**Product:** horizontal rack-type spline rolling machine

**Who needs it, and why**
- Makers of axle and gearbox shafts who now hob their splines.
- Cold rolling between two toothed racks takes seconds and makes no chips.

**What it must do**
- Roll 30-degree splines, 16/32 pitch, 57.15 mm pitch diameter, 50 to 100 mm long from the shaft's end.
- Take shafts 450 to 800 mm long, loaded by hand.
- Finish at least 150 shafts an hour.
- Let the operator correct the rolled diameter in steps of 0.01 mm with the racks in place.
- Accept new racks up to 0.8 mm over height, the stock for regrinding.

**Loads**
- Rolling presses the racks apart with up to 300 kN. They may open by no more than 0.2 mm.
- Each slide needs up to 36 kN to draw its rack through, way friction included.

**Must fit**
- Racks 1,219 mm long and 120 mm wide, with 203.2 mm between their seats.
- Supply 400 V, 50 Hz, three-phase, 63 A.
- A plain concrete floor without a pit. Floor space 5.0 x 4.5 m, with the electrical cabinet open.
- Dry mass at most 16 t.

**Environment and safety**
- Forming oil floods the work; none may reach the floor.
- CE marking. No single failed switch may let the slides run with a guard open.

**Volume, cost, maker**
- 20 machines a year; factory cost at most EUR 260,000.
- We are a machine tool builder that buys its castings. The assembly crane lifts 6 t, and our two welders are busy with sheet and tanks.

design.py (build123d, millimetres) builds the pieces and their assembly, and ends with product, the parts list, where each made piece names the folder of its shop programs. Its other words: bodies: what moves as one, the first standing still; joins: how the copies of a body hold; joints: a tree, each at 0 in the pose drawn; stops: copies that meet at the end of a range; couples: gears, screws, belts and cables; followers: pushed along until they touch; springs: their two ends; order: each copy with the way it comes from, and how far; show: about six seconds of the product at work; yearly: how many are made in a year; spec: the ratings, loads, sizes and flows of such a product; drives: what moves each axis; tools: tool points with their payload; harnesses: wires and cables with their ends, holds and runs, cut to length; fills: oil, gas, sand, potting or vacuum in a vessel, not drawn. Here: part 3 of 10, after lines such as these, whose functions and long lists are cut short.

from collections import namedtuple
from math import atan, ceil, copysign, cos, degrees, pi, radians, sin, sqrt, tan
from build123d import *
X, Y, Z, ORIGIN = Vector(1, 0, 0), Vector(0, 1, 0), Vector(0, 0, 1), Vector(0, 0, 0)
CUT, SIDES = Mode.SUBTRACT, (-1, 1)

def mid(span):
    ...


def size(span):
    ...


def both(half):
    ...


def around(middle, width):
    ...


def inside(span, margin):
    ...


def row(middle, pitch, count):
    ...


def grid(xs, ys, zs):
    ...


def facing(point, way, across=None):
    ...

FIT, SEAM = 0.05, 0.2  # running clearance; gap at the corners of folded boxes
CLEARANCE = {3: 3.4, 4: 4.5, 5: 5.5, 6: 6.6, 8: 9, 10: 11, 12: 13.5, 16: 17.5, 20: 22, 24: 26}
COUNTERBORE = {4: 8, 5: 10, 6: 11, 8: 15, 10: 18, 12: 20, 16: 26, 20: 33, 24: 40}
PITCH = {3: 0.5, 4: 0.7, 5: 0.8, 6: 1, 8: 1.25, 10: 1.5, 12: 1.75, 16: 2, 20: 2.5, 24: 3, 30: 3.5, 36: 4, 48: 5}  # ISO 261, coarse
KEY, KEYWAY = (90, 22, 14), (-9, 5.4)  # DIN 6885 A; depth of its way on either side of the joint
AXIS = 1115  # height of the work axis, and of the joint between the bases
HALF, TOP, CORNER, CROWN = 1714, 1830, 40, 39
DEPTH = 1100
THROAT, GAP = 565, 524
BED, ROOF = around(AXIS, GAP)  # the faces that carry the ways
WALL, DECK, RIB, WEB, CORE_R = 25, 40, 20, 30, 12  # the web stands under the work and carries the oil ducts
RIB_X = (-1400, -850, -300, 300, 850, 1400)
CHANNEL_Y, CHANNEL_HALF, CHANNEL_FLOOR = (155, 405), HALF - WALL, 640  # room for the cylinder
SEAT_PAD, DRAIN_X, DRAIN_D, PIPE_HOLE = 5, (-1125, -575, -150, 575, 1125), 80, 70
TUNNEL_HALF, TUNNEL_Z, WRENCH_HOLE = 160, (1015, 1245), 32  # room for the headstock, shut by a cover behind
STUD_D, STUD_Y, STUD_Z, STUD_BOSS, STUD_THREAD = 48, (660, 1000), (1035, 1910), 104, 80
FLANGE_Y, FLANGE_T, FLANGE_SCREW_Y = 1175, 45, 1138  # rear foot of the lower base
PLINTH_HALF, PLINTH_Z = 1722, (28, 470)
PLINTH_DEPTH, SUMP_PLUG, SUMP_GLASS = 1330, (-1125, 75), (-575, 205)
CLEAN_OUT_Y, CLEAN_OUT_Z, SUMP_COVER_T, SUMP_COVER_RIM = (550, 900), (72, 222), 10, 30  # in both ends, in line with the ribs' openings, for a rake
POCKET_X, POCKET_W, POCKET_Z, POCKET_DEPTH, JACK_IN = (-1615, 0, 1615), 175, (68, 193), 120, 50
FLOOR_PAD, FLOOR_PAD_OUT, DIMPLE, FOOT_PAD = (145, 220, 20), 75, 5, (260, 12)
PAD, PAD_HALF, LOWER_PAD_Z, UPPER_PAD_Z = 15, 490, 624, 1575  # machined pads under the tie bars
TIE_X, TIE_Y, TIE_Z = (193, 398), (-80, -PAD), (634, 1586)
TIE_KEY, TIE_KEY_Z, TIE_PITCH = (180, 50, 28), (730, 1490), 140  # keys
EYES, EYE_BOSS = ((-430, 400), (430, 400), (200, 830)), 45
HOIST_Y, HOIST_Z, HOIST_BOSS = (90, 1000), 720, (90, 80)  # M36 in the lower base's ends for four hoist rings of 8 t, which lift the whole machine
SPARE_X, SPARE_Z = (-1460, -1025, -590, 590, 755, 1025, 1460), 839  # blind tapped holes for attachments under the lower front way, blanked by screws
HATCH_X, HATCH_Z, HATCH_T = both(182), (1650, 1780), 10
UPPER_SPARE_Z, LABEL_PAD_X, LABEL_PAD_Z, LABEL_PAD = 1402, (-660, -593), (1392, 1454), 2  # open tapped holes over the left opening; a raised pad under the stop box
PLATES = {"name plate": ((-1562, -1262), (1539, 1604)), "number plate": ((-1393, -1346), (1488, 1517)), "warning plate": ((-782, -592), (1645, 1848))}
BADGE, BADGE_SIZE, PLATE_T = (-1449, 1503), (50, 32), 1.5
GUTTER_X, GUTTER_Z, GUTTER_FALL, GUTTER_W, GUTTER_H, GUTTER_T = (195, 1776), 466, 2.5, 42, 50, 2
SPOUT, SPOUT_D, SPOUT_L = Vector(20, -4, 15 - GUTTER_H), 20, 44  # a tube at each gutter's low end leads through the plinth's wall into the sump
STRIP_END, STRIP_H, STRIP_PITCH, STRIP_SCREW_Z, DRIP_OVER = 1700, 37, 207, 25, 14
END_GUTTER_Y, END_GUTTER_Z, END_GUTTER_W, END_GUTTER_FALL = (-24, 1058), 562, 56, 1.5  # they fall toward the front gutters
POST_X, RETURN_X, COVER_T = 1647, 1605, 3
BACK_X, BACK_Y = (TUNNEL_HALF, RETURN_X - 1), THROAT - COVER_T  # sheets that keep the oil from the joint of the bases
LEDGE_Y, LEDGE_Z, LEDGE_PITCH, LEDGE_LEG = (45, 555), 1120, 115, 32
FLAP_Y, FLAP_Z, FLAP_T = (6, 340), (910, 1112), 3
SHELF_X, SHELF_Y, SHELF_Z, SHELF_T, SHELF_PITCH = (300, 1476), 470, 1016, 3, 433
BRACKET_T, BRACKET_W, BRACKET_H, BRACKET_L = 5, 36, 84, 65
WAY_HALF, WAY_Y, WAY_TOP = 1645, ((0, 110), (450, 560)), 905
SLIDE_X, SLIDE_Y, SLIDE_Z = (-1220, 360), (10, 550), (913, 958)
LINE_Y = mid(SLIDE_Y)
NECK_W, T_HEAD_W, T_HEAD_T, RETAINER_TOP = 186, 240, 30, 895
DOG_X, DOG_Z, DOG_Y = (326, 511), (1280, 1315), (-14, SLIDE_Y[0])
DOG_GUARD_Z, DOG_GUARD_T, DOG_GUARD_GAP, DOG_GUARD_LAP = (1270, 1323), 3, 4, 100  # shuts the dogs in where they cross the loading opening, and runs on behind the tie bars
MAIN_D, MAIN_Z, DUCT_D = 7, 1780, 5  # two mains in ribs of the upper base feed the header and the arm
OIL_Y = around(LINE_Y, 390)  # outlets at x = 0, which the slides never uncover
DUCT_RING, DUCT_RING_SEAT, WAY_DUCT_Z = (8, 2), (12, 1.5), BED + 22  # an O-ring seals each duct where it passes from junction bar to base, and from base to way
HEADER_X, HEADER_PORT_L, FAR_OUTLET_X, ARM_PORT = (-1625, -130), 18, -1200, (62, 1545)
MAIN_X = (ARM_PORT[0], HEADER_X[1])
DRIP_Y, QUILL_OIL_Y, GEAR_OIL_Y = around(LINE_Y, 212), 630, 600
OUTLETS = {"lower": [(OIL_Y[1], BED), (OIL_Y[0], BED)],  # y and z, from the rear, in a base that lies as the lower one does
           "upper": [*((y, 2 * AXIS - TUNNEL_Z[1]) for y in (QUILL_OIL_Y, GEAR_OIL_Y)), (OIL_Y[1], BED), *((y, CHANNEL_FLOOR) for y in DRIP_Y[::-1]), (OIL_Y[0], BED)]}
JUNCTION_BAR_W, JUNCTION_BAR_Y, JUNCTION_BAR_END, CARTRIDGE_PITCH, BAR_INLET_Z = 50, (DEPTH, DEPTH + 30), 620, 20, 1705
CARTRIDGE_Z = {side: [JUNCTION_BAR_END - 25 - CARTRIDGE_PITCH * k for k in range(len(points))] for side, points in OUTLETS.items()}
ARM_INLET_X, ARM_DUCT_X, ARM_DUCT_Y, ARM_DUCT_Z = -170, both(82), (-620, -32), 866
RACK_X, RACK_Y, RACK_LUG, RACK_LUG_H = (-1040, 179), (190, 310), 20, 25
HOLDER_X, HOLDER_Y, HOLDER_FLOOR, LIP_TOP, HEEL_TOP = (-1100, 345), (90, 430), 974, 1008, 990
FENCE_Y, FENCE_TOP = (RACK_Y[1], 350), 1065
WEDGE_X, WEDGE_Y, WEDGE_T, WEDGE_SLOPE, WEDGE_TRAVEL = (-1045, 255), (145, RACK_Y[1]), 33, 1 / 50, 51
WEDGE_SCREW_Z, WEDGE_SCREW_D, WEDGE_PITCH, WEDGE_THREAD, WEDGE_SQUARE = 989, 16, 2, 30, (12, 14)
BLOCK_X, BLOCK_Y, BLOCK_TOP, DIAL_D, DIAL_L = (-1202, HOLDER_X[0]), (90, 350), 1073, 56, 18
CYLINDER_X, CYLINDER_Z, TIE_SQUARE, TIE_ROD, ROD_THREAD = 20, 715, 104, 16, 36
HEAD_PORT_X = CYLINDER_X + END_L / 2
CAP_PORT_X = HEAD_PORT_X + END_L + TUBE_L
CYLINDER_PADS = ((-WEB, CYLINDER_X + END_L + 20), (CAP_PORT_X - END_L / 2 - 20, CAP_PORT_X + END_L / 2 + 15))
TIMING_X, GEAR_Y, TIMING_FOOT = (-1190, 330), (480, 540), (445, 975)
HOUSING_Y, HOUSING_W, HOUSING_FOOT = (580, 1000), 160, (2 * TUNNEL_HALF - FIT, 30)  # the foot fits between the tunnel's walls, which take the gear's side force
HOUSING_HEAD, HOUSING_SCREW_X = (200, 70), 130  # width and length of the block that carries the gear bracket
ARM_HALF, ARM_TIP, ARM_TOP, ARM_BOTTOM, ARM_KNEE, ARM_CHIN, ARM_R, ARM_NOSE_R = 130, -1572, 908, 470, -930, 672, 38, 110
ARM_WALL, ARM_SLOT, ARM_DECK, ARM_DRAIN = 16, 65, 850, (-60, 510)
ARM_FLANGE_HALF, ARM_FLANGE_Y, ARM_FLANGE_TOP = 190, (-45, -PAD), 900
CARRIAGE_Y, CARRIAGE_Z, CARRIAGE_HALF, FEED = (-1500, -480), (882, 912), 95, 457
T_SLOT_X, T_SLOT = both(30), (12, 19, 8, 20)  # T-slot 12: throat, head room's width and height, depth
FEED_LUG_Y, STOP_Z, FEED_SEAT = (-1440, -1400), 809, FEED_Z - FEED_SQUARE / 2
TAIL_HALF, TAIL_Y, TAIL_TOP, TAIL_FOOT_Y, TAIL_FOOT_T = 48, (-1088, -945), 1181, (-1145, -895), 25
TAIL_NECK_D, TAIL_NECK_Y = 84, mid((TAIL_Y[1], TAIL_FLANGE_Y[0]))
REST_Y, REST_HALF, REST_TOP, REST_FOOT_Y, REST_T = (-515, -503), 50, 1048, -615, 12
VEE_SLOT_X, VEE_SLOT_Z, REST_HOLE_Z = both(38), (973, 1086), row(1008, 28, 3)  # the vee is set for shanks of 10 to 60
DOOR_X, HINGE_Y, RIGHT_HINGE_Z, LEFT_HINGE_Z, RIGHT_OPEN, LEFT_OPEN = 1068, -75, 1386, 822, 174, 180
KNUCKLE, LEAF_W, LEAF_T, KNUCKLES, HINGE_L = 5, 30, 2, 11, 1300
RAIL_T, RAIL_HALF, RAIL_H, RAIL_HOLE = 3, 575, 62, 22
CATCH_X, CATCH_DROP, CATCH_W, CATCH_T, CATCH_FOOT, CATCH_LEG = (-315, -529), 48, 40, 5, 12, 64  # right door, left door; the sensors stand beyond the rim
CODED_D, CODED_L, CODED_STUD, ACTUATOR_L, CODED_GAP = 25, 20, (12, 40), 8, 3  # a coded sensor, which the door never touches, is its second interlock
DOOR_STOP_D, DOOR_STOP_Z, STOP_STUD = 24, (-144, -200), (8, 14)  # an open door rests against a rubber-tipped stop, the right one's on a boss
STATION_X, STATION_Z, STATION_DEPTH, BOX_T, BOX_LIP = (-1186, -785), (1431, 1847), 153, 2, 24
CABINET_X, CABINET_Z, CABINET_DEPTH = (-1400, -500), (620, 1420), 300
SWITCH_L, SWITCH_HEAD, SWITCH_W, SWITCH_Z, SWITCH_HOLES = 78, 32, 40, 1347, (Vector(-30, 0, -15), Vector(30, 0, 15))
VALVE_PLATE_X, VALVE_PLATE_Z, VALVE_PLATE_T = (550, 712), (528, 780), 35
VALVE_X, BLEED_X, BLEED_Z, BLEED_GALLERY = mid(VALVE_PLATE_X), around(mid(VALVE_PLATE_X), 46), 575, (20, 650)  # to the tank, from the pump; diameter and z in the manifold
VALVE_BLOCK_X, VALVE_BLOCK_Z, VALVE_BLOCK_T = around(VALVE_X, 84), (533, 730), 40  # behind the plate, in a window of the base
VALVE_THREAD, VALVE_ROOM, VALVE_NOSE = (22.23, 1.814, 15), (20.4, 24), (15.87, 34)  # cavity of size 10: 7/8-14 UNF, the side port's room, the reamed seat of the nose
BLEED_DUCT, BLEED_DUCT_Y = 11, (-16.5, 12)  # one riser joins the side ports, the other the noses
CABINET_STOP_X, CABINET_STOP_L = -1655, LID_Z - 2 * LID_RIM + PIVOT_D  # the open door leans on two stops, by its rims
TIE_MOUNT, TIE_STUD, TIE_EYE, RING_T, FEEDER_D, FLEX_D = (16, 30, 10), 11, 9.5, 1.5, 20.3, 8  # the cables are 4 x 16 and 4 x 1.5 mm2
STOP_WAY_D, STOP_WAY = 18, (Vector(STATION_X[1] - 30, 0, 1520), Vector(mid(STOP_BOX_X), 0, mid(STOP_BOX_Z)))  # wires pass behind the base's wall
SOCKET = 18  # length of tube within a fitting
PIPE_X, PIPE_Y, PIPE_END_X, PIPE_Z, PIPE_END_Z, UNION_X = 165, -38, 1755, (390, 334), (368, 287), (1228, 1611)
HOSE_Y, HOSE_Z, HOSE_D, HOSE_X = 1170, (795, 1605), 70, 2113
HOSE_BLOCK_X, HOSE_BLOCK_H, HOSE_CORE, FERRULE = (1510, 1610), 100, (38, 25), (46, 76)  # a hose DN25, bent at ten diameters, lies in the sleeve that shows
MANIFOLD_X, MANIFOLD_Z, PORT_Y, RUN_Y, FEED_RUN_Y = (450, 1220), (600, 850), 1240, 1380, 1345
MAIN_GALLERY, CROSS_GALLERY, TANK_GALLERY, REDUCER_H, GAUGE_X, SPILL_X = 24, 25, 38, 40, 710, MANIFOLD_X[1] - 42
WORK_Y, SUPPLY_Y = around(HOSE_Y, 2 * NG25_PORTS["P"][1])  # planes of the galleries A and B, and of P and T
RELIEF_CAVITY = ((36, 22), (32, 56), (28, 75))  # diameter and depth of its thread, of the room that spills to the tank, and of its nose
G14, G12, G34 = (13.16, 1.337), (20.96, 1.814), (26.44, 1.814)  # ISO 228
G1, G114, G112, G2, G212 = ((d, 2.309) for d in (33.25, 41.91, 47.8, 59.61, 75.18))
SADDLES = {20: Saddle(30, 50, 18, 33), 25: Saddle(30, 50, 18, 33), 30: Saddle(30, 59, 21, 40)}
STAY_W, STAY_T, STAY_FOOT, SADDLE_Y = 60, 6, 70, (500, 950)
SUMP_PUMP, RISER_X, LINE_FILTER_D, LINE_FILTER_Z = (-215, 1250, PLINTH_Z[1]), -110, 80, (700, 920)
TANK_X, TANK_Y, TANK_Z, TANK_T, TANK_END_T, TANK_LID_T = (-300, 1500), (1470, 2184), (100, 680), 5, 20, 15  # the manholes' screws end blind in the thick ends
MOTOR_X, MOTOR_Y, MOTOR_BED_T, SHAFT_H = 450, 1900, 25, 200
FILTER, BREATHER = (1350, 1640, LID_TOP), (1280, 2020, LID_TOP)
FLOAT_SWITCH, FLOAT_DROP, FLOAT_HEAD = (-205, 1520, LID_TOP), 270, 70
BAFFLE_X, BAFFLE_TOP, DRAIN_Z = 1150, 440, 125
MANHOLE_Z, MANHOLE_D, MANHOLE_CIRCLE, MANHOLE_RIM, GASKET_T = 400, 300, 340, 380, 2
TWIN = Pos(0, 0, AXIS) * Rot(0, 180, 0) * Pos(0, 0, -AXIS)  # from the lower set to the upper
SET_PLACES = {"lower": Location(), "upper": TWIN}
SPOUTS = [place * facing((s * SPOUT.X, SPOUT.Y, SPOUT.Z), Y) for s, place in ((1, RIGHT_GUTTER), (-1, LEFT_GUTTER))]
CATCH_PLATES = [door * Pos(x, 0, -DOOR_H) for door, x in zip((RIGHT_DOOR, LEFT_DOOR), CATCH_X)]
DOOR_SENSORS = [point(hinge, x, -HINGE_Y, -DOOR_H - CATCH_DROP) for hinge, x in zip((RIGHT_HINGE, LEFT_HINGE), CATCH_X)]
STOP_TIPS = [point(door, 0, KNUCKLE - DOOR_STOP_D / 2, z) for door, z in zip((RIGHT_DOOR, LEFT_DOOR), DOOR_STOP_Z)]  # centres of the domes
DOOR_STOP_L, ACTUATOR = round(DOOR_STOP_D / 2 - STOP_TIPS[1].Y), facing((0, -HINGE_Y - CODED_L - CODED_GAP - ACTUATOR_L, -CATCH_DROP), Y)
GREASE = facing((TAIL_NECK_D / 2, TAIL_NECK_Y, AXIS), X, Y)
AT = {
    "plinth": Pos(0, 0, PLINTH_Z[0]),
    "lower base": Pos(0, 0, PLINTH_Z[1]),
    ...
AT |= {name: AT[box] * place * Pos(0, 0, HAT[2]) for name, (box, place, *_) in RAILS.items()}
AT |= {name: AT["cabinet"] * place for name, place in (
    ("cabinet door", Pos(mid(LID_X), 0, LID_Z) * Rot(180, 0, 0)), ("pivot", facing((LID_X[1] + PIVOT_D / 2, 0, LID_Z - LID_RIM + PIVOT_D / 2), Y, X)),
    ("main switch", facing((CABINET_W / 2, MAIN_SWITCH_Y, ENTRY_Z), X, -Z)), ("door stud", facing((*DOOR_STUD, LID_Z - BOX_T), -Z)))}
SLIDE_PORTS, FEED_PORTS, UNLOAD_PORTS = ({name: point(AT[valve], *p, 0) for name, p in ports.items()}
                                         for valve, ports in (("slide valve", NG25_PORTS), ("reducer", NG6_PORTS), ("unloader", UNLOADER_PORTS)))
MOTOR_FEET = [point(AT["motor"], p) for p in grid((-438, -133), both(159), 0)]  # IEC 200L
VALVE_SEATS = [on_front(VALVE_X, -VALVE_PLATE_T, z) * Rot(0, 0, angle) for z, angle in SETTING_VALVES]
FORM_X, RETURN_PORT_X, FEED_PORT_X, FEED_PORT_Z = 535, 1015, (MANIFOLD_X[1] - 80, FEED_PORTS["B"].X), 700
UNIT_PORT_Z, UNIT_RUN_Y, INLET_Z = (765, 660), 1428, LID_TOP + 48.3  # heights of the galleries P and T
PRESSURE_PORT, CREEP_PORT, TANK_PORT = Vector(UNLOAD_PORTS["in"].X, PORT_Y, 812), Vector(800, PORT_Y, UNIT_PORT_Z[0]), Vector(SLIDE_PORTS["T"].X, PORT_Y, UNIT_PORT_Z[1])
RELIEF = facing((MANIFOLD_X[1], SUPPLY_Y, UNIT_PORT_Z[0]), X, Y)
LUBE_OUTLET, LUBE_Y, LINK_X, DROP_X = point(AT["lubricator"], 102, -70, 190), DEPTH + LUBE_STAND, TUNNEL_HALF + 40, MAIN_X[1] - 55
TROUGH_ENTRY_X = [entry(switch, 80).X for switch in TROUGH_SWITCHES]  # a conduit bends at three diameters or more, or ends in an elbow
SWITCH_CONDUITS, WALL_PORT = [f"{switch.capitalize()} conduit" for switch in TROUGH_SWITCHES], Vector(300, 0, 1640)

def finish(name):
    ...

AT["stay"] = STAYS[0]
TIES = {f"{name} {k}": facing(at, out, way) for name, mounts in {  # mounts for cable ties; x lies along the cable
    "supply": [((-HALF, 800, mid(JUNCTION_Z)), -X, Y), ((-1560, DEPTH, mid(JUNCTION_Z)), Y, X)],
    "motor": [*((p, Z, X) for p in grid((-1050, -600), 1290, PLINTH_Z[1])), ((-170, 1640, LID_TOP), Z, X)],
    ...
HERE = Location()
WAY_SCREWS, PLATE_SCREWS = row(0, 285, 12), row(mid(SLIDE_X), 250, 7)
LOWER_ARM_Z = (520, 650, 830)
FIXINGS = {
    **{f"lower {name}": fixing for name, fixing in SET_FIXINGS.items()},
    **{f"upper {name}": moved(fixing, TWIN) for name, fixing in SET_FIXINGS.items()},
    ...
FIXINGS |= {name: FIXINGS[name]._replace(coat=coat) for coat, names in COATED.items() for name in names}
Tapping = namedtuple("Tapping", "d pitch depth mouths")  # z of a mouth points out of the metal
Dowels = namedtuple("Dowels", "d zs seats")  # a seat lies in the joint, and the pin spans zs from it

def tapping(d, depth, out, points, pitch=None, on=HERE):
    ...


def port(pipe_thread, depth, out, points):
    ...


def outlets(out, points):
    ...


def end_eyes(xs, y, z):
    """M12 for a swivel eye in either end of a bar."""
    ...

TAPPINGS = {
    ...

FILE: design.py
    "wedge": tapping(WEDGE_SCREW_D, WEDGE_THREAD + 5, -X, [(WEDGE_X[0], mid(RACK_Y), WEDGE_SCREW_Z)]),
    "stop screw": tapping(16, ARM_WALL + 2, -Y, [(0, ARM_TIP, STOP_Z)]),
    "door sensors": tapping(CODED_STUD[0], WALL + CORE_R, -Y, DOOR_SENSORS, 1),
    "actuator": Tapping(5, PITCH[5], CATCH_T, [CATCH_PLATES[0] * ACTUATOR]),
    "door stops": tapping(STOP_STUD[0], STOP_STUD[1] + 3, -Y, [(tip.X, y, tip.Z) for tip, y in zip(STOP_TIPS, (-PAD, 0))]),
    "cabinet stops": tapping(STOP_STUD[0], STOP_STUD[1] + 3, Y, grid(CABINET_STOP_X, DEPTH, inside(CABINET_Z, 15))),
    "ledge": tapping(6, FLAP_T + COVER_T, -X, grid(POST_X, row(mid(LEDGE_Y), LEDGE_PITCH, 5), LEDGE_Z - 20)),
    "rest holes": tapping(6, REST_T, Y, grid(VEE_SLOT_X, REST_Y[1], REST_HOLE_Z)),
    "grease": tapping(10, 11, X, [GREASE.position], 1),
    "sleeve key": tapping(10, 11, -X, [(-TAIL_NECK_D / 2, TAIL_NECK_Y, AXIS)]),
    # For lifting eyes
    "tie bar eyes": tapping(16, 30, Z, grid(both(mid(TIE_X)), mid(TIE_Y), TIE_Z[1])),
    "way eyes": end_eyes(both(WAY_HALF), mid(WAY_Y[0]), BED + 22),
    "retainer eyes": end_eyes(both(WAY_HALF), LINE_Y - 132, mid((BED, RETAINER_TOP))),
    "end block eye": tapping(10, 16, -Y, [(mid(BLOCK_X), BLOCK_Y[0], 1050)]),
    "holder eyes": tapping(12, 22, Z, grid(around(mid(HOLDER_X), 1100), mid(FENCE_Y), FENCE_TOP)),
    "housing eye": tapping(12, 22, Z, [(0, mid(HOUSING_Y), AXIS + HOUSING_W / 2)]),
    "manifold eye": tapping(12, 22, Z, [(CREEP_PORT.X, HOSE_Y, MANIFOLD_Z[1])]),
    # Way oil
    "mains": tapping(10, 12, Y, grid(MAIN_X, DEPTH, MAIN_Z), 1),
    **{f"{side} {name}": tapping(10, depth, out, points, 1, place) for side, place in SET_PLACES.items() for name, depth, out, points in (
        ("cartridges", 9, Y, grid(0, JUNCTION_BAR_Y[1], CARTRIDGE_Z[side])), ("link port", 10, Z, [(0, LUBE_Y, JUNCTION_BAR_END)]))},
    "bar inlet": tapping(10, 10, -X, [finish("Lube drop line").position], 1),
    "arm riser": tapping(10, 10, Z, [(ARM_PORT[0], OIL_Y[0], TOP)], 1),
    "gear riser": tapping(10, 10, -Z, [(0, GEAR_OIL_Y, TUNNEL_Z[1])], 1),
    "way duct": tapping(10, 10, X, [(WAY_HALF, OIL_Y[0], WAY_DUCT_Z)], 1, TWIN),
    "header": tapping(20, HEADER_PORT_L, Z, grid(HEADER_X, OIL_Y[0], TOP), 1.5),
    "arm port": tapping(10, 12, -Y, [(ARM_PORT[0], -PAD, ARM_PORT[1])], 1),
    "arm inlet": tapping(10, 10, -Y, [(ARM_INLET_X, ARM_FLANGE_Y[0], ARM_DUCT_Z)], 1),
    "arm side plug": tapping(10, 10, -X, [(-ARM_FLANGE_HALF, ARM_DUCT_Y[1], ARM_DUCT_Z)], 1),
    "arm rear plugs": tapping(10, 10, Y, grid(ARM_DUCT_X, ARM_FLANGE_Y[1], ARM_DUCT_Z), 1),
    "header outlet": outlets(Z, [(HEADER_X[0], OIL_Y[0], TOP - HEADER_PORT_L - 3)]),  # under the header's elbow
    "arm outlets": outlets(Z, grid(ARM_DUCT_X, ARM_DUCT_Y[0], CARRIAGE_Z[0])),
    # Hydraulic oil
    "line ports": port(G1, 20, Y, grid((FORM_X, RETURN_PORT_X), PORT_Y, (CYLINDER_Z, HOSE_Z[0]))),
    "pressure port": port(G114, 22, Y, [PRESSURE_PORT]),
    "creep port": port(G12, 16, Y, [CREEP_PORT]),
    "tank port": port(G2, 26, Y, [TANK_PORT]),
    "tank gallery": port(G114, 20, -X, [(MANIFOLD_X[0], SUPPLY_Y, UNIT_PORT_Z[1])]),
    "idle duct": port(G34, 14, Y, [(UNLOAD_PORTS["T"].X, PORT_Y, UNIT_PORT_Z[1])]),
    "feed ports": port(G12, 16, Y, grid(FEED_PORT_X, PORT_Y, FEED_PORT_Z)),
    "gauge": port(G14, 14, Y, [(GAUGE_X, PORT_Y, UNIT_PORT_Z[0])]),
    "relief": tapping(*RELIEF_CAVITY[0], X, [RELIEF.position], 2),
    "bleed ports": port(G34, 17, -Z, [(x, y, MANIFOLD_Z[0]) for x, y in zip(BLEED_X, (SUPPLY_Y, WORK_Y))]),
    "bleed gallery": port(G34, 14, -X, [(MANIFOLD_X[0], WORK_Y, BLEED_GALLERY[1])]),
    "bleed link": port(G34, 14, -Y, [(UNLOAD_PORTS["in"].X, DEPTH, BLEED_GALLERY[1])]),
    "left galleries": port(G34, 14, -X, grid(MANIFOLD_X[0], WORK_Y, (CYLINDER_Z, HOSE_Z[0]))),
    "right galleries": port(G34, 14, X, [*grid(MANIFOLD_X[1], WORK_Y, (CYLINDER_Z, HOSE_Z[0])), (MANIFOLD_X[1], SUPPLY_Y, UNIT_PORT_Z[1])]),
    "spill": port(G34, 14, -Z, [(SPILL_X, SUPPLY_Y, MANIFOLD_Z[0])]),
    "feed cross duct": tapping(10, 10, X, [(MANIFOLD_X[1], FEED_PORTS["A"].Y, FEED_PORT_Z)], 1),
    "feed tank duct": tapping(10, 10, Y, [(FEED_PORTS["T"].X, PORT_Y, UNIT_PORT_Z[1])], 1),
    "setting valves": tapping(VALVE_THREAD[0], VALVE_THREAD[2], -Y, [seat.position for seat in VALVE_SEATS], VALVE_THREAD[1]),
    "plate ports": port(G34, 17, Y, grid(BLEED_X, VALVE_BLOCK_T, BLEED_Z)),
    "plate risers": port(G14, 10, -Z, [(VALVE_X, y, z) for y, z in zip(BLEED_DUCT_Y, (VALVE_PLATE_Z[0], VALVE_BLOCK_Z[0]))]),  # for taper plugs
    "plate supply duct": port(G14, 10, X, [(VALVE_BLOCK_X[1], BLEED_DUCT_Y[1], BLEED_Z)]),
    "plate tank duct": port(G14, 10, -X, [(VALVE_PLATE_X[0], BLEED_DUCT_Y[0], BLEED_Z)]),
    "hose port": port(G1, 20, X, [(HOSE_BLOCK_X[1], HOSE_Y, HOSE_Z[0])]),
    "block port": port(G1, 20, Y, [(mid(HOSE_BLOCK_X), PORT_Y, HOSE_Z[0])]),
    "breather": port(G112, TANK_LID_T, Z, [BREATHER]),
    "float switch": port(G1, TANK_LID_T, Z, [FLOAT_SWITCH]),
    "tank drain": port(G34, TANK_END_T, X, [(TANK_X[1] + TANK_END_T, mid(TANK_Y), DRAIN_Z)]),
    "motor studs": tapping(16, MOTOR_BED_T, Z, MOTOR_FEET),
}
METERED, GALLERY_PLUGS = ("header outlet", "arm outlets"), ("left galleries", "right galleries", "spill", "idle duct", "bleed gallery", "bleed link")
ARM_PLUGS, FEED_PLUGS = ("arm side plug", "arm rear plugs"), ("feed cross duct", "feed tank duct")
DUCT_PLUGS, PLATE_PLUGS = (*ARM_PLUGS, *FEED_PLUGS, "arm riser", "way duct"), ("plate risers", "plate supply duct", "plate tank duct")
CARTRIDGES = ("lower cartridges", "upper cartridges")
CLINCH = (8.7, 6.4)  # self-clinching nuts M5: body and hole
CLINCHED = {name: [seat * facing((0, 0, -2 * BOX_T), -Z) for seat in FIXINGS[name].seats] for name in ("panel", "button guard")}
DOWEL, DOWELLED = (16, both(25)), ("bases", "housing", "arm", "lower ways", "upper ways")
DOWELS = {
    **{f"{side} ways": Dowels(*DOWEL, [place * Pos(p) for p in grid(both(mid(WAY_SCREWS[-2:])), [mid(ys) for ys in WAY_Y], BED)])  # the retainers butt on the ways
       for side, place in (("lower", HERE), ("upper", TWIN))},
    "bases": Dowels(*DOWEL, [Pos(x, mid(STUD_Y), AXIS) for x in both(RIB_X[-1])]),
    "housing": Dowels(*DOWEL, [Pos(s * HOUSING_SCREW_X, mid(HOUSING_Y) + s * 85, TUNNEL_Z[0]) for s in SIDES]),
    "arm": Dowels(*DOWEL, [facing((x, -PAD, mid(LOWER_ARM_Z[1:])), -Y) for x in both(162)]),
    "tailstock": Dowels(12, (-4, 20), [Pos(T_SLOT_X[1], y, CARRIAGE_Z[1]) for y in inside(TAIL_Y, 10)]),  # they ride in the T-slot
}
KEYS = {name: [facing(p, Z, Y) for p in points] for name, points in (  # across the stroke
    ("cylinder", [(HEAD_PORT_X, LINE_Y, CHANNEL_FLOOR)]),
    ("holder", [(mid(HOLDER_X), mid((FENCE_Y[0], HOLDER_Y[1])), SLIDE_Z[1])]),
    ("timing rack", [(mid(TIMING_X), mid((TIMING_FOOT[0], GEAR_Y[1])), SLIDE_Z[1])]),
    ("end block", grid(BLOCK_X[0] + 24, around(mid(BLOCK_Y), 104), SLIDE_Z[1])))}


def mouths(*names):
    return [mouth for name in names for mouth in TAPPINGS[name].mouths]


# ---------------------------------------------------------------- Features

def datum(name):
    """Features within are sized in the machine's frame; the piece keeps its own origin, AT[name]."""
    return Locations(AT[name].inverse())


def block(xs, ys, zs, mode=Mode.ADD):
    with Locations((mid(xs), mid(ys), mid(zs))):
        Box(abs(xs[1] - xs[0]), abs(ys[1] - ys[0]), abs(zs[1] - zs[0]), mode=mode)


def bent(points, radii, closed=False):
    """Straights and tangent arcs through the corners; an arc shrinks to the room that its legs leave."""
    points = [Vector(p) for p in points]
    count, corners, edges = len(points), [], []
    for k, (corner, radius) in enumerate(zip(points, radii)):
        if not radius or not closed and k in (0, count - 1):
            corners.append((corner, None, corner))
            continue
        near = [(k - 1) % count, (k + 1) % count]
        back, on = ((points[n] - corner).normalized() for n in near)
        half = radians(back.get_angle(on)) / 2
        room = min((points[n] - corner).length * (0.5 if radii[n] else 1) for n in near)
        leg = min(radius / tan(half), room)
        crown = corner + (back + on).normalized() * leg * (1 - sin(half)) / cos(half)
        corners.append((corner + back * leg, crown, corner + on * leg))
    for k, (start, crown, end) in enumerate(corners):
        if crown is not None:
            edges.append(Edge.make_three_point_arc(start, crown, end))
        following = corners[(k + 1) % count][0]
        if (closed or k < count - 1) and (following - end).length > 1e-6:
            edges.append(Edge.make_line(end, following))
    return Wire(edges)


def rect(us, vs, radius=0):
    return [(us[0], vs[0], radius), (us[1], vs[0], radius), (us[1], vs[1], radius), (us[0], vs[1], radius)]


def extruded(axis, outline, span, edge=0):
    """A sketch of corners (u, v, radius), extruded over span; edge chamfers both ends. u, v are y, z along "x"; x, z along "y"; x, y along "z"."""
    k = "xyz".index(axis)
    corners = [[*p[:2][:k], span[0], *p[:2][k:]] for p in outline]
    sketch = Face(bent(corners, [p[2] if len(p) > 2 else 0 for p in outline], closed=True))
    solid = Solid.extrude(sketch, (X, Y, Z)[k] * (span[1] - span[0]))
    if edge:
        ends = solid.edges().group_by((Axis.X, Axis.Y, Axis.Z)[k])
        solid = solid.chamfer(edge, None, ends[0] + ends[-1])
    return solid


def prism(axis, outline, span, mode=Mode.ADD, edge=0):
    add(extruded(axis, outline, span, edge), mode=mode)


def slot(a, b, width):
    """The outline that a cutter leaves between two points on a line along u or v."""
    return rect(*(inside(sorted(span), -width / 2) for span in zip(a, b)), width / 2)


def turned(*steps, bore=0):
    """A round body about z from steps (diameter, from, to) or cones (diameter, from, to, end diameter)."""
    outline = [(bore / 2, 0, steps[0][1])]
    for d, start, end, *cone in steps:
        outline += [(d / 2, 0, start), ((cone[0] if cone else d) / 2, 0, end)]
    outline.append((bore / 2, 0, steps[-1][2]))
    add(Solid.revolve(Face(bent(outline, [0] * len(outline), closed=True)), 360, Axis.Z))


def revolved(*corners):
    """A round body about z from the corners of its half section: (diameter, z) or (diameter, z, chamfer)."""
    points, outline = [Vector(corner[0] / 2, 0, corner[1]) for corner in corners], []
    for k, (corner, at) in enumerate(zip(corners, points)):
        near = (points[k - 1], points[(k + 1) % len(points)])
        outline += [at + (p - at).normalized() * corner[2] for p in near] if len(corner) > 2 else [at]
    add(Solid.revolve(Face(Wire.make_polygon(outline)), 360, Axis.Z))

def groove(d, root, zs):
    return [(d, zs[0]), (root, zs[0]), (root, zs[1]), (d, zs[1])]


def lead_in(length):
    """What a lead-in of 20 degrees takes off a diameter."""
    return 2 * length * tan(radians(20))


def flats(across, zs, count):
    with Locations((0, 0, mid(zs))), PolarLocations(across, count):
        Box(across, 2 * across, size(zs), mode=CUT)


def rounds(d, starts, way, length, mode=Mode.ADD):
    add([Solid.make_cylinder(d / 2, length, Plane(start, z_dir=way)) for start in starts], mode=mode)


def holes(d, starts, way, depth):
    rounds(d, starts, way, depth, CUT)


def hexagon(flats, start, way, length, mode=Mode.ADD):
    plane, r = Plane(start, z_dir=way), flats / sqrt(3)
    sketch = Face(Wire.make_polygon([plane.from_local_coords((r * cos(k * pi / 3), r * sin(k * pi / 3))) for k in range(6)]))
    add(Solid.extrude(sketch, plane.z_dir * length), mode=mode)


def folded(axis, line, t, span):
    """Sheet of thickness t, bent along its middle line; the inside radius is t unless a corner names its middle radius."""
    points, sides = [Vector(*p[:2]) for p in line], []
    ways = [(b - a).normalized() for a, b in zip(points, points[1:])]
    for side in (1, -1):
        edge = []
        for k, point in enumerate(points):
            before, after = ways[max(k - 1, 0)], ways[min(k, len(ways) - 1)]
            corner = point + Z.cross(before + after) * (side * t / 2 / (1 + before.dot(after)))
            turn = before.cross(after).Z
            radius = (line[k][2] if len(line[k]) > 2 else 1.5 * t) - copysign(t / 2, side * turn)
            edge.append((corner.X, corner.Y, radius if abs(turn) > 1e-6 else 0))
        sides += edge[::side]
    prism(axis, sides, span)


def pan(width, height, depth, t, lip=0):
    """A folded box on z = 0, open toward +z, with shut corners; lip is a return on its two sides along x."""
    u, v = (width - t) / 2, (height - t) / 2
    side = [(v, t / 2), (v, depth - t / 2), (v - lip, depth - t / 2)] if lip else [(v, t / 2), (v, depth)]
    folded("x", [*((-y, z) for y, z in side[::-1]), *side], t, both(width / 2 - 2 * t))
    folded("y", [(-u, depth), (-u, t / 2), (u, t / 2), (u, depth)], t, both(height / 2 - 2 * t))
    for s in SIDES:
        block(around(s * u, t), both(height / 2), (3 * t, depth))
        block(both(width / 2 - t - SEAM), around(s * v, t), (3 * t, depth - 3 * t * bool(lip)))


def centre_line(path, radius, inset):
    """From port to port; it ends inset short of each, on the seats of the fittings."""
    path = [Vector(p) for p in path]
    first, last = (path[1] - path[0]).normalized(), (path[-2] - path[-1]).normalized()
    straight = inset + SOCKET + 2
    middle = bent([path[0] + first * straight, *path[1:-1], path[-1] + last * straight], [0, *[radius] * (len(path) - 2), 0])
    return Wire([Edge.make_line(path[0] + first * inset, path[0] + first * straight), *middle.edges(),
                 Edge.make_line(path[-1] + last * straight, path[-1] + last * inset)])


def tube(line, d, wall):
    plane = Plane(line @ 0, z_dir=line % 0)
    add(Solid.sweep(Face(Wire.make_circle(d / 2, plane), [Wire.make_circle(d / 2 - wall, plane)]), line))


def bores(d, zs, seats):
    return [seat * Solid.make_cylinder(d / 2, size(zs), Plane.XY.offset(zs[0])) for seat in seats]


def drill(*names):
    """Clearance holes, and counterbores or countersinks where the heads are sunk."""
    for fixing in (FIXINGS[name] for name in names):
        add(bores(CLEARANCE[fixing.d], (-fixing.length, 0), fixing.seats), mode=CUT)
        if fixing.sink:
            add(bores(COUNTERBORE[fixing.d], (0, fixing.sink), fixing.seats), mode=CUT)
        if fixing.standard == "ISO10642":
            r = 1.12 * fixing.d
            add([seat * Solid.make_cone(0, r, r, Plane.XY.offset(-r)) for seat in fixing.seats], mode=CUT)


def tap(*names):
    """Tapped holes; the core is drilled two pitches past the thread."""
    tappings = [TAPPINGS[name] for name in names]
    add([hole for t in tappings for hole in bores(t.d, (-t.depth, 0), t.mouths)], mode=CUT)
    add([hole for t in tappings for hole in bores(round(t.d - t.pitch, 1), (-t.depth - 2 * t.pitch, 0), t.mouths)], mode=CUT)


def tie_holes(where):
    add(bores(CLEARANCE[6], (-TIE_STUD, 0), [mount for name, mount in TIES.items() if name.startswith(where)]), mode=CUT)


def ream(*names):
    add([hole for name in names for hole in bores(DOWELS[name].d, inside(DOWELS[name].zs, -5), DOWELS[name].seats)], mode=CUT)


def keyways(*names):
    with Locations(*(seat for name in names for seat in KEYS[name])):
        prism("z", rect(both(KEY[0] / 2 + 0.1), both(KEY[1] / 2), KEY[1] / 2), KEYWAY, CUT)


def ducts(starts, way, reach):
    """Oil ducts, drilled a little past the middle of the one that they meet."""
    holes(DUCT_D, starts, way, reach + 1)


def drilled(d, mouth, out, depth):
    """A hole with the point of its drill; insert drills, from 30 up, leave a flat floor."""
    add(Solid.revolve(Face(bent([Z, d / 2 * X + Z, d / 2 * X - depth * Z, -(depth + 0.3 * d * (d < 30)) * Z], [0] * 4, closed=True)), 360, Axis.Z).moved(facing(mouth, out)), mode=CUT)


def passages(d, name, *ends):
    """Drills on from the mouths of a tapping, each to a little past its point; the last point serves the rest."""
    for k, mouth in enumerate(mouths(name)):
        out = Plane(mouth).z_dir
        drilled(d, mouth.position, out, (mouth.position - Vector(ends[min(k, len(ends) - 1)])).dot(out) + 2)


def rack_teeth(xs, pitch_z, module, angle, dedendum=1.25, radii=(0, 0), drop=lambda x: 0, relief=lambda x: 0):
    """The toothed edge of a rack over xs, with a gap at x = 0; drop(x) is ground off the tips, and relief(x) off the whole form."""
    pitch, lean = pi * module, tan(radians(angle))

    def flank(x, side, height, radius):
        return (x + side * (pitch / 4 + height * lean), pitch_z + height - relief(x), radius)

    def tip(x, side):
        return flank(x, side, module - drop(x + side * pitch / 2), radii[0])

    gaps = [k * pitch for k in range(ceil(xs[0] / pitch + 0.5), ceil(xs[1] / pitch - 0.5))]
    teeth = [p for x in gaps for p in (tip(x, -1), *(flank(x, side, -dedendum * module, radii[1]) for side in SIDES), tip(x, 1))]
    return [(xs[0], teeth[0][1]), *teeth, (xs[1], teeth[-1][1])]


# ---------------------------------------------------------------- Frame

def bays(half, web=0):
    """The rooms between the cross ribs."""
    walls = sorted([(-half, WALL - half), *(around(x, RIB) for x in RIB_X), *[both(web / 2)] * bool(web), (half - WALL, half)])
    return [(a[1], b[0]) for a, b in zip(walls, walls[1:])]


def plinth_casting():
    (foot, top), floor = PLINTH_Z, PLINTH_Z[0] + FOOT_PAD[1]
    pockets = [(x, ys) for x in POCKET_X for ys in ((0, POCKET_DEPTH), (PLINTH_DEPTH - POCKET_DEPTH, PLINTH_DEPTH))]
    with BuildPart() as plinth, datum("plinth"):
        prism("z", rect(both(PLINTH_HALF), (0, PLINTH_DEPTH), 14), PLINTH_Z)
        sump = rect((WALL, PLINTH_DEPTH - WALL), (floor + RIB, top - WALL), CORE_R)  # for the forming oil
        add([extruded("x", sump, xs, RIB / 2) for xs in bays(PLINTH_HALF)], mode=CUT)
        add([extruded("z", rect(inside(xs, 50), (190, 1020), 50), (top - WALL, top)) for xs in bays(PLINTH_HALF)], mode=CUT)
        prism("x", rect((420, 980), (floor + RIB, 330), 80), inside((RIB_X[0], RIB_X[-1]), -2 * RIB), CUT)
        for x, ys in pockets:
            block((max(x - POCKET_W / 2 - RIB, WALL - PLINTH_HALF), min(x + POCKET_W / 2 + RIB, PLINTH_HALF - WALL)),
                  (max(ys[0] - RIB, WALL), min(ys[1] + RIB, PLINTH_DEPTH - WALL)), (foot, POCKET_Z[1] + RIB))
            prism("y", rect(around(x, POCKET_W), POCKET_Z, 18), ys, CUT)
        with Locations(grid(RIB_X, (LINE_Y, FLANGE_SCREW_Y), top)):  # bosses for the base's screws, which also take lifting eyes
            turned((RIB - 4, -150, -70, 64), (64, -70, 0))
        for xs in zip(POCKET_X, POCKET_X[1:]):  # relieved between the feet
            block(inside(xs, FOOT_PAD[0] / 2), (0, PLINTH_DEPTH), (foot, floor), CUT)
        holes(COOLANT_PUMP_CUT, [SUMP_PUMP], -Z, 2 * WALL)
        prism("x", rect(CLEAN_OUT_Y, CLEAN_OUT_Z, 25), both(PLINTH_HALF), CUT)
        prism("x", rect(around(mid(SADDLE_Y), 40), inside(sorted(PIPE_END_Z), -28), 8), (PLINTH_HALF, PIPE_END_X - SADDLES[20].height))  # pad for the pipe clamps
    return plinth.part


def make_plinth():
    casting = plinth_casting()
    with BuildPart() as plinth:
        add(casting)
        with datum("plinth"):
            add(bores(SPOUT_D + 1, (0, SPOUT_L + 6), SPOUTS), mode=CUT)
            tap("jacks", "sump plug", "sump glass", "base front", "base rear", "sump pump", "bulkhead", "pipe clip", "side clamps", "tie mounts",
                "right sump cover", "left sump cover")
    return plinth.part


def make_clean_out_plate(zs, window=False):
    opening = both(size(CLEAN_OUT_Y) / 2), both(size(CLEAN_OUT_Z) / 2)
    with BuildPart() as plate:
        prism("z", rect(*(inside(span, -SUMP_COVER_RIM) for span in opening), 12), zs)
        if window:
            prism("z", rect(*opening, 25), zs, CUT)
        with datum("sump cover"):
            drill("right sump cover")
    return plate.part


def make_sump_cover():
    return make_clean_out_plate((GASKET_T, GASKET_T + SUMP_COVER_T))


def make_sump_gasket():
    return make_clean_out_plate((0, GASKET_T), window=True)


def make_floor_pad():
    with BuildPart() as pad:
        prism("z", rect(both(FLOOR_PAD[0] / 2), around(-FLOOR_PAD_OUT, FLOOR_PAD[1]), 12), (0, FLOOR_PAD[2]))
        holes(31, [(0, 0, FLOOR_PAD[2])], -Z, DIMPLE)
    return pad.part


def tie_keyways(z, xs):
    length, width, depth = TIE_KEY
    with Locations(grid(xs, -PAD, z)):
        prism("y", rect(both(length / 2), both(width / 2), width / 2), both(depth / 2), CUT)


def base_rooms(far):
    """Cores out a base that lies as the lower one does, with its outer face at z = far."""
    front, rear = inside(CHANNEL_Y, -WALL)
    room = [(y, z, CORE_R) for y, z in (
        (WALL, far + WALL), (DEPTH - WALL, far + WALL), (DEPTH - WALL, AXIS - DECK), (THROAT + WALL, AXIS - DECK), (THROAT + WALL, BED - DECK),
        (rear, BED - DECK), (rear, CHANNEL_FLOOR - DECK), (front, CHANNEL_FLOOR - DECK), (front, BED - DECK), (WALL, BED - DECK))]
    block(both(HALF), (0, THROAT), (BED, AXIS), CUT)
    add([extruded("z", rect(inside(xs, 55), inside((THROAT, DEPTH), 80), 50), (AXIS - DECK, AXIS)) for xs in bays(HALF, WEB) if abs(mid(xs)) > TUNNEL_HALF], mode=CUT)
    add([extruded("x", room, xs, RIB / 2) for xs in bays(HALF, WEB)], mode=CUT)
    for x in both(mid(TIE_X)):  # the wall is thicker behind the tie bars
        prism("y", rect(around(x, size(TIE_X)), (LOWER_PAD_Z, BED - WALL), CORE_R), (0, WEB))
    prism("z", rect(both(CHANNEL_HALF), CHANNEL_Y, 25), (CHANNEL_FLOOR - SEAT_PAD, BED + CORE_R), CUT, SEAT_PAD - 1)
    for xs in CYLINDER_PADS:
        block(xs, CHANNEL_Y, (CHANNEL_FLOOR - 2 * SEAT_PAD, CHANNEL_FLOOR))
    holes(PIPE_HOLE, grid((HEAD_PORT_X, CAP_PORT_X), DEPTH, CYLINDER_Z), -Y, DEPTH - CHANNEL_Y[1])


def base_ducts(side):
    """A duct along the web from each metering cartridge, and its riser to the outlet."""
    for (y, face), z in zip(OUTLETS[side], CARTRIDGE_Z[side]):
        holes(MAIN_D, [(0, DEPTH, z)], -Y, DEPTH - y + DUCT_D)
        ducts([(0, y, face)], -Z, face - z)


def lower_base_casting():
    foot = PLINTH_Z[1]
    with BuildPart() as base, datum("lower base"):
        prism("z", rect(both(HALF), (0, DEPTH), CORNER), (foot, AXIS))
        base_rooms(foot)
        prism("x", [(DEPTH - 1, foot), (FLANGE_Y, foot), (FLANGE_Y, foot + FLANGE_T), (DEPTH - 1, foot + FLANGE_T)], both(HALF - CORNER))
        block(both(PAD_HALF), (-PAD, 0), (LOWER_PAD_Z, BED))
        block(both(ARM_FLANGE_HALF), (-PAD, 0), (foot, LOWER_PAD_Z))
        add([extruded("z", rect(inside(xs, 55), (190, 1000), 50), (foot, foot + WALL)) for xs in bays(HALF, WEB)], mode=CUT)  # open to the sump
        holes(160, [(RIB_X[0] - RIB, mid(STUD_Y), BED - 30)], X, 2 * (RIB_X[-1] + RIB))  # core holes in the ribs, which also take a sling
        with Locations(grid(RIB_X, STUD_Y, AXIS)):
            turned((RIB - 4, -300, -130, STUD_BOSS), (STUD_BOSS, -130, 0))
        rounds(70, grid(RIB_X, LINE_Y, foot), Z, CHANNEL_FLOOR - WALL - foot)
        for s in SIDES:
            rounds(HOIST_BOSS[0], grid(s * HALF, HOIST_Y, HOIST_Z), -s * X, HOIST_BOSS[1])
        prism("y", rect(both(TUNNEL_HALF + WALL), (TUNNEL_Z[0] - DECK, AXIS - WALL), CORE_R), (THROAT, DEPTH))
        block(both(TUNNEL_HALF), (THROAT, DEPTH), (TUNNEL_Z[0], AXIS), CUT)
        holes(DRAIN_D, grid(DRAIN_X, LINE_Y, CHANNEL_FLOOR), -Z, DECK)
        prism("y", rect(inside(VALVE_BLOCK_X, -3), inside(VALVE_BLOCK_Z, -3), 8), (0, WALL + CORE_R), CUT)  # for the valve plate's block, and its pipes
        prism("y", rect(inside(VALVE_BLOCK_X, -3), around(BLEED_Z, 48), CORE_R), (DEPTH - WALL - CORE_R, DEPTH), CUT)
    return base.part


def make_lower_base():
    casting = lower_base_casting()
    with BuildPart() as base:
        add(casting)
        with datum("lower base"):
            drill("base front", "base rear")
            base_ducts("lower")
            holes(COUNTERBORE[10], grid(SPARE_X, 0, SPARE_Z), Y, 10)
            holes(24, [(ARM_DRAIN[0], -PAD, ARM_DRAIN[1])], Y, PAD + DECK)
            tie_keyways(TIE_KEY_Z[0], both(mid(TIE_X)))
            keyways("cylinder")
            ream("bases", "housing", "arm", "lower ways")
            tap("studs", "hoist rings", "lower junction bar", "lower ways", "lower retainers", "lower cylinder", "tie bars", "spare holes", "valve plate", "right gutter", "left gutter", "right end gutter",
                "left end gutter", "right end cover", "left end cover", "shelves", "housing", "arm", "left rail", "cabinet", "hose blocks", "manifold",
                "door sensors", "door stops", "cabinet stops", "rear cover", "earth", "tie mounts")
    return base.part


def upper_base_casting():
    with BuildPart() as base, datum("upper base"):
        prism("z", rect(both(HALF), (0, DEPTH), CORNER), (AXIS, TOP))
        fillet(base.edges().group_by(Axis.Z)[-1], CROWN)
        with Locations(TWIN):
            base_rooms(2 * AXIS - TOP)
        block(both(PAD_HALF), (-PAD, 0), (ROOF + 3, UPPER_PAD_Z))
        rounds(36, [mouths("door stops")[0].position], Y, PAD)
        prism("y", rect(LABEL_PAD_X, LABEL_PAD_Z, 4), (-LABEL_PAD, 0))
        for x in both(mid(TIE_X)):  # wall over the tie bars' top screws
            block(around(x, size(TIE_X)), (-PAD, 0), (UPPER_PAD_Z, TIE_Z[1]))
        holes(160, grid(RIB_X[0] - RIB, mid(STUD_Y), (1350, 1540)), X, 2 * (RIB_X[-1] + RIB))  # core holes in the ribs
        holes(64, [WALL_PORT + (-WEB, 62, 0)], X, 2 * WEB)  # passes the wires
        rounds(STUD_BOSS, grid(RIB_X, STUD_Y, AXIS), Z, TOP + SEAT_PAD - AXIS)
        rounds(80, [(*eye, TOP - DECK) for eye in EYES], Z, DECK + EYE_BOSS)
        rounds(DECK, [(HEADER_X[0], OIL_Y[0], ROOF)], Z, TOP - ROOF)  # pillars and ribs round the oil ducts
        rounds(WALL, [(ARM_PORT[0], OIL_Y[0], ARM_PORT[1])], Z, MAIN_Z - ARM_PORT[1])
        for x in MAIN_X:
            prism("y", rect(around(x, WEB), (MAIN_Z - WEB / 2, TOP - CORE_R), CORE_R), inside((0, DEPTH), RIB))
        block(around(ARM_PORT[0], WEB), (0, CHANNEL_Y[0] - CORE_R), (ROOF + WALL, ARM_PORT[1] + RIB))
        prism("x", rect((WALL, WALL + DECK), (ROOF + DECK, ROOF + DECK + 60), CORE_R), both(PAD_HALF), CUT)  # keeps the ribs out of the thick corner
        prism("y", rect(both(TUNNEL_HALF + WALL), (AXIS + WALL, TUNNEL_Z[1] + WALL), CORE_R), (THROAT, DEPTH))
        prism("y", rect(both(TUNNEL_HALF), (AXIS - WALL, TUNNEL_Z[1]), CORE_R), (THROAT, DEPTH), CUT)
        prism("y", rect(inside(HATCH_X, 30), inside(HATCH_Z, 20), 20), (0, WALL + CORE_R), CUT)
    return base.part


def make_upper_base():
    casting = upper_base_casting()
    with BuildPart() as base:
        add(casting)
        with datum("upper base"):
            holes(STUD_D + 4, grid(RIB_X, STUD_Y, AXIS), Z, TOP + SEAT_PAD - AXIS)
            with Locations(TWIN):
                base_ducts("upper")
                keyways("cylinder")
            holes(MAIN_D, grid(MAIN_X, DEPTH, MAIN_Z), -Y, DEPTH - OIL_Y[0] + DUCT_D)
            holes(DUCT_D, [(HEADER_X[0], OIL_Y[0], ROOF)], Z, TOP - ROOF)
            ducts([(HEADER_X[1], OIL_Y[0], TOP)], -Z, TOP - MAIN_Z)
            holes(DUCT_D + 1, [(ARM_PORT[0], -PAD, ARM_PORT[1])], Y, PAD + OIL_Y[0] + DUCT_D)
            ducts([(ARM_PORT[0], OIL_Y[0], TOP)], -Z, TOP - ARM_PORT[1])
            add(bores(16, (-PAD - WALL, 0), mouths("wall conduits")), mode=CUT)
            holes(STOP_WAY_D, STOP_WAY, Y, WALL)
            tie_keyways(TIE_KEY_Z[1], both(mid(TIE_X)))
            ream("bases", "upper ways")
            tap("eye bolts", "mains", "header", "header outlet", "arm port", "arm riser", "gear riser", "upper junction bar", "wall conduits", "upper ways", "upper retainers", "upper cylinder", "tie bars", "hatch",
                "right end cover", "left end cover", "right rail", "station", "stop box", "junction box", "trough", "cabinet", "hose blocks", "lubricator", "stays", "badge", *PLATES,
                "loader", "upper spare holes", "door sensors", "door stops", "cabinet stops", "rear cover", "lube clip", "twin clips", "top clamps", "station rail", "junction rail", "tie mounts")
    return base.part


def make_stud():
    length, waist = size(STUD_Z), STUD_D - 8
    with BuildPart() as stud:  # M48 at both ends
        revolved((0, 0), (STUD_D, 0, 4), (STUD_D, STUD_THREAD), (waist, STUD_THREAD + 10),
                 (waist, length - STUD_THREAD - 10), (STUD_D, length - STUD_THREAD), (STUD_D, length, 4), (0, length))
    return stud.part


def make_stud_nut():
    with BuildPart() as nut:  # DIN 6331
        turned((92, 0, 8))
        hexagon(75, ORIGIN, Z, 1.5 * STUD_D)
        holes(STUD_D, [ORIGIN], Z, 1.5 * STUD_D)
    return nut.part


def make_tie_bar(side):
    with BuildPart() as bar, datum("right tie bar" if side > 0 else "left tie bar"):
        block([side * x for x in TIE_X], TIE_Y, TIE_Z)
        chamfer(bar.faces().sort_by(Axis.Y)[0].edges(), 3)
        for z in TIE_KEY_Z:
            tie_keyways(z, [side * mid(TIE_X)])
        drill("tie bars")
        tap("strip right", "strip left", "dog guard right", "dog guard left", "tie bar plate", "tie bar eyes")
    return bar.part


def make_right_tie_bar():
    return make_tie_bar(1)


def make_left_tie_bar():
    return make_tie_bar(-1)


def make_tie_key():
    length, width, depth = TIE_KEY
    with BuildPart() as key:  # the upper two are stepped to their keyways on the surface grinder, once the studs are tight
        prism("y", rect(both(length / 2 - 0.2), both(width / 2), width / 2), (0.5 - depth / 2, depth / 2))
    return key.part


def make_splash_strip():
    x, t = TIE_X[0] - 1.5, 3
    with BuildPart() as strip:
        folded("z", [(-x, -42), (-x, 0), (x, 0), (x, -42)], t, both(22))
        with datum("splash strip"):
            drill("strip right", "strip left")
    return strip.part


def make_dog_guard():
    t, back = DOG_GUARD_T, SLIDE_Y[0] - DOG_GUARD_GAP
    x, web, (low, high) = TIE_X[0] - t / 2, DOG_Y[0] - DOG_GUARD_GAP - t / 2, inside(DOG_GUARD_Z, t / 2)
    with BuildPart() as guard, datum("dog guard"):
        folded("x", [(back, low), (web, low), (web, high), (back, high)], t, both(TIE_X[0] - 2 * t))
        folded("z", [(-x, -48), (-x, web), (x, web), (x, -48)], t, inside(DOG_GUARD_Z, 2 * t))
        for z in (low, high):
            block(both(TIE_X[0] + DOG_GUARD_LAP), (TIE_Y[1] + 2, back), around(z, t))
        drill("dog guard right", "dog guard left")
    return guard.part


def make_tie_bar_plate():
    with BuildPart() as plate:
        prism("y", rect(both(20), both(35), 2), (-4, 0))
        with datum("tie bar plate"):
            drill("tie bar plate")
    return plate.part


def make_hatch():
    with BuildPart() as hatch, datum("hatch"):
        prism("y", rect(HATCH_X, HATCH_Z, 8), (-HATCH_T, 0))
        drill("hatch")
    return hatch.part


def make_rear_cover():
    with BuildPart() as cover, datum("rear cover"):  # the quill's wrench passes through it
        prism("y", rect(both(TUNNEL_HALF + WALL), inside(TUNNEL_Z, -WALL / 2), 8), (DEPTH, DEPTH + COVER_T))
        holes(WRENCH_HOLE, [(0, DEPTH, AXIS)], Y, COVER_T)
        drill("rear cover")
    return cover.part


def make_plate(name):
    xs, zs = PLATES[name]
    with BuildPart() as plate:
        prism("z", rect(both(size(xs) / 2), both(size(zs) / 2), 3), (0, PLATE_T))
        with datum(name):
            drill(name)
    return plate.part


def make_name_plate():
    return make_plate("name plate")


def make_number_plate():
    return make_plate("number plate")


def make_warning_plate():
    return make_plate("warning plate")


def make_badge():
    with BuildPart() as badge:
        with BuildSketch():
            Ellipse(BADGE_SIZE[0] / 2, BADGE_SIZE[1] / 2)
        extrude(amount=PLATE_T)
        with datum("badge"):
            drill("badge")
    return badge.part


# ---------------------------------------------------------------- Gutters, end covers, shelves, doors

def make_right_gutter():
    t, floor = GUTTER_T, GUTTER_T / 2 - GUTTER_H
    with BuildPart() as gutter:
        folded("x", [(-t / 2, STRIP_H - 2), (-t / 2, floor), (t / 2 - GUTTER_W, floor), (t / 2 - GUTTER_W, 0)], t, (0, GUTTER_X[1] - GUTTER_X[0]))
        block((STRIP_END - GUTTER_X[0], GUTTER_X[1]), (-t, 0), (0, STRIP_H), CUT)
        holes(SPOUT_D, [SPOUT], Y, SPOUT_L)
        with datum("gutter"):
            drill("right gutter")
    return gutter.part


def make_left_gutter():
    return mirror(make_right_gutter(), Plane.YZ)


def make_gutter_end():
    with BuildPart() as plate:  # welded on oil-tight
        prism("z", [(0, 0), (-GUTTER_W, 0), (-GUTTER_W, -GUTTER_H, 2 * GUTTER_T), (0, -GUTTER_H, 2 * GUTTER_T)], (0, GUTTER_T))
    return plate.part


def make_gutter_spout():
    return make_ring(SPOUT_D, SPOUT_D - 2 * GUTTER_T, SPOUT_L)


def make_right_drip_strip():
    knee, tip, end = Vector(-1.5 * GUTTER_T, 14), Vector(8 - GUTTER_W, 2), size(GUTTER_X) + DRIP_OVER
    notch = [tuple(knee + (tip - knee) * 0.4 + Z.cross(tip - knee) * s / 4)[:2] for s in SIDES]
    with BuildPart() as strip:
        folded("x", [(knee.X, STRIP_H), (knee.X, knee.Y), (tip.X, tip.Y)], GUTTER_T, (0, end))
        prism("x", [(0, 0), (0, 2 * STRIP_H), *notch], (STRIP_END - GUTTER_X[0], end), CUT)
        with datum("gutter"):
            drill("right gutter")
    return strip.part


def make_left_drip_strip():
    return mirror(make_right_drip_strip(), Plane.YZ)


def make_end_gutter():
    x = GUTTER_T / 2
    with BuildPart() as gutter:
        folded("y", [(x, 52), (x, 0), (x + END_GUTTER_W, 0), (x + END_GUTTER_W, 24)], GUTTER_T, both(size(END_GUTTER_Y) / 2))
        with datum("end gutter"):
            drill("right end gutter")
    return gutter.part


def make_end_cover():
    t = COVER_T
    with BuildPart() as cover, datum("end cover"):
        folded("z", [(POST_X, t / 2), (HALF - t / 2, t / 2, CORNER - t / 2), (HALF - t / 2, THROAT - t / 2), (RETURN_X, THROAT - t / 2)], t, inside((BED, ROOF), 0.5))
        drill("right end cover")
    return cover.part


def make_ledge():
    x, z = POST_X + FLAP_T + COVER_T / 2, LEDGE_Z - COVER_T / 2
    with BuildPart() as ledge, datum("ledge"):
        folded("y", [(HALF - COVER_T, z), (x, z), (x, LEDGE_Z - LEDGE_LEG)], COVER_T, LEDGE_Y)
        tap("ledge")
    return ledge.part


def make_flap():
    with BuildPart() as flap, datum("flap"):
        prism("x", rect(FLAP_Y, FLAP_Z, 3), (POST_X, POST_X + FLAP_T))
        drill("right flap")
    return flap.part


def make_back_sheet():
    with BuildPart() as sheet, datum("back sheet"):
        prism("y", rect(BACK_X, (BED, ROOF - 1), 3), (BACK_Y, THROAT))
        drill("shelves")
    return sheet.part


def make_shelf():
    y, z = SHELF_Y + SHELF_T / 2, SHELF_Z - SHELF_T / 2
    with BuildPart() as shelf, datum("shelf"):
        folded("x", [(BACK_Y - 1, z), (y, z), (y, SHELF_Z - 17)], SHELF_T, SHELF_X)
    return shelf.part


def make_shelf_bracket():
    t = BRACKET_T
    with BuildPart() as bracket:
        folded("x", [(-t / 2, BRACKET_H), (-t / 2, t / 2), (-BRACKET_L, t / 2)], t, both(BRACKET_W / 2))
        with datum("shelf"):
            drill("shelves")
    return bracket.part


def make_door_rail():
    front, back, web = KNUCKLE + RAIL_T / 2, -HINGE_Y - RAIL_T / 2, KNUCKLE + RAIL_T / 2
    with BuildPart() as rail:
        folded("x", [(front, LEAF_W + 2), (front, web), (back, web), (back, RAIL_H)], RAIL_T, both(HINGE_L / 2))
        for s in SIDES:  # clear of the tie bar's pad and of the round corner
            block((s * RAIL_HALF, s * HINGE_L / 2), (-HINGE_Y - PAD - 3, -HINGE_Y), (0, RAIL_H), CUT)
        with datum("rail"):
            holes(RAIL_HOLE, grid(TROUGH_ENTRY_X, -SWITCH_W / 2, RIGHT_HINGE_Z), Z, 12)
            drill("right rail")
    return rail.part
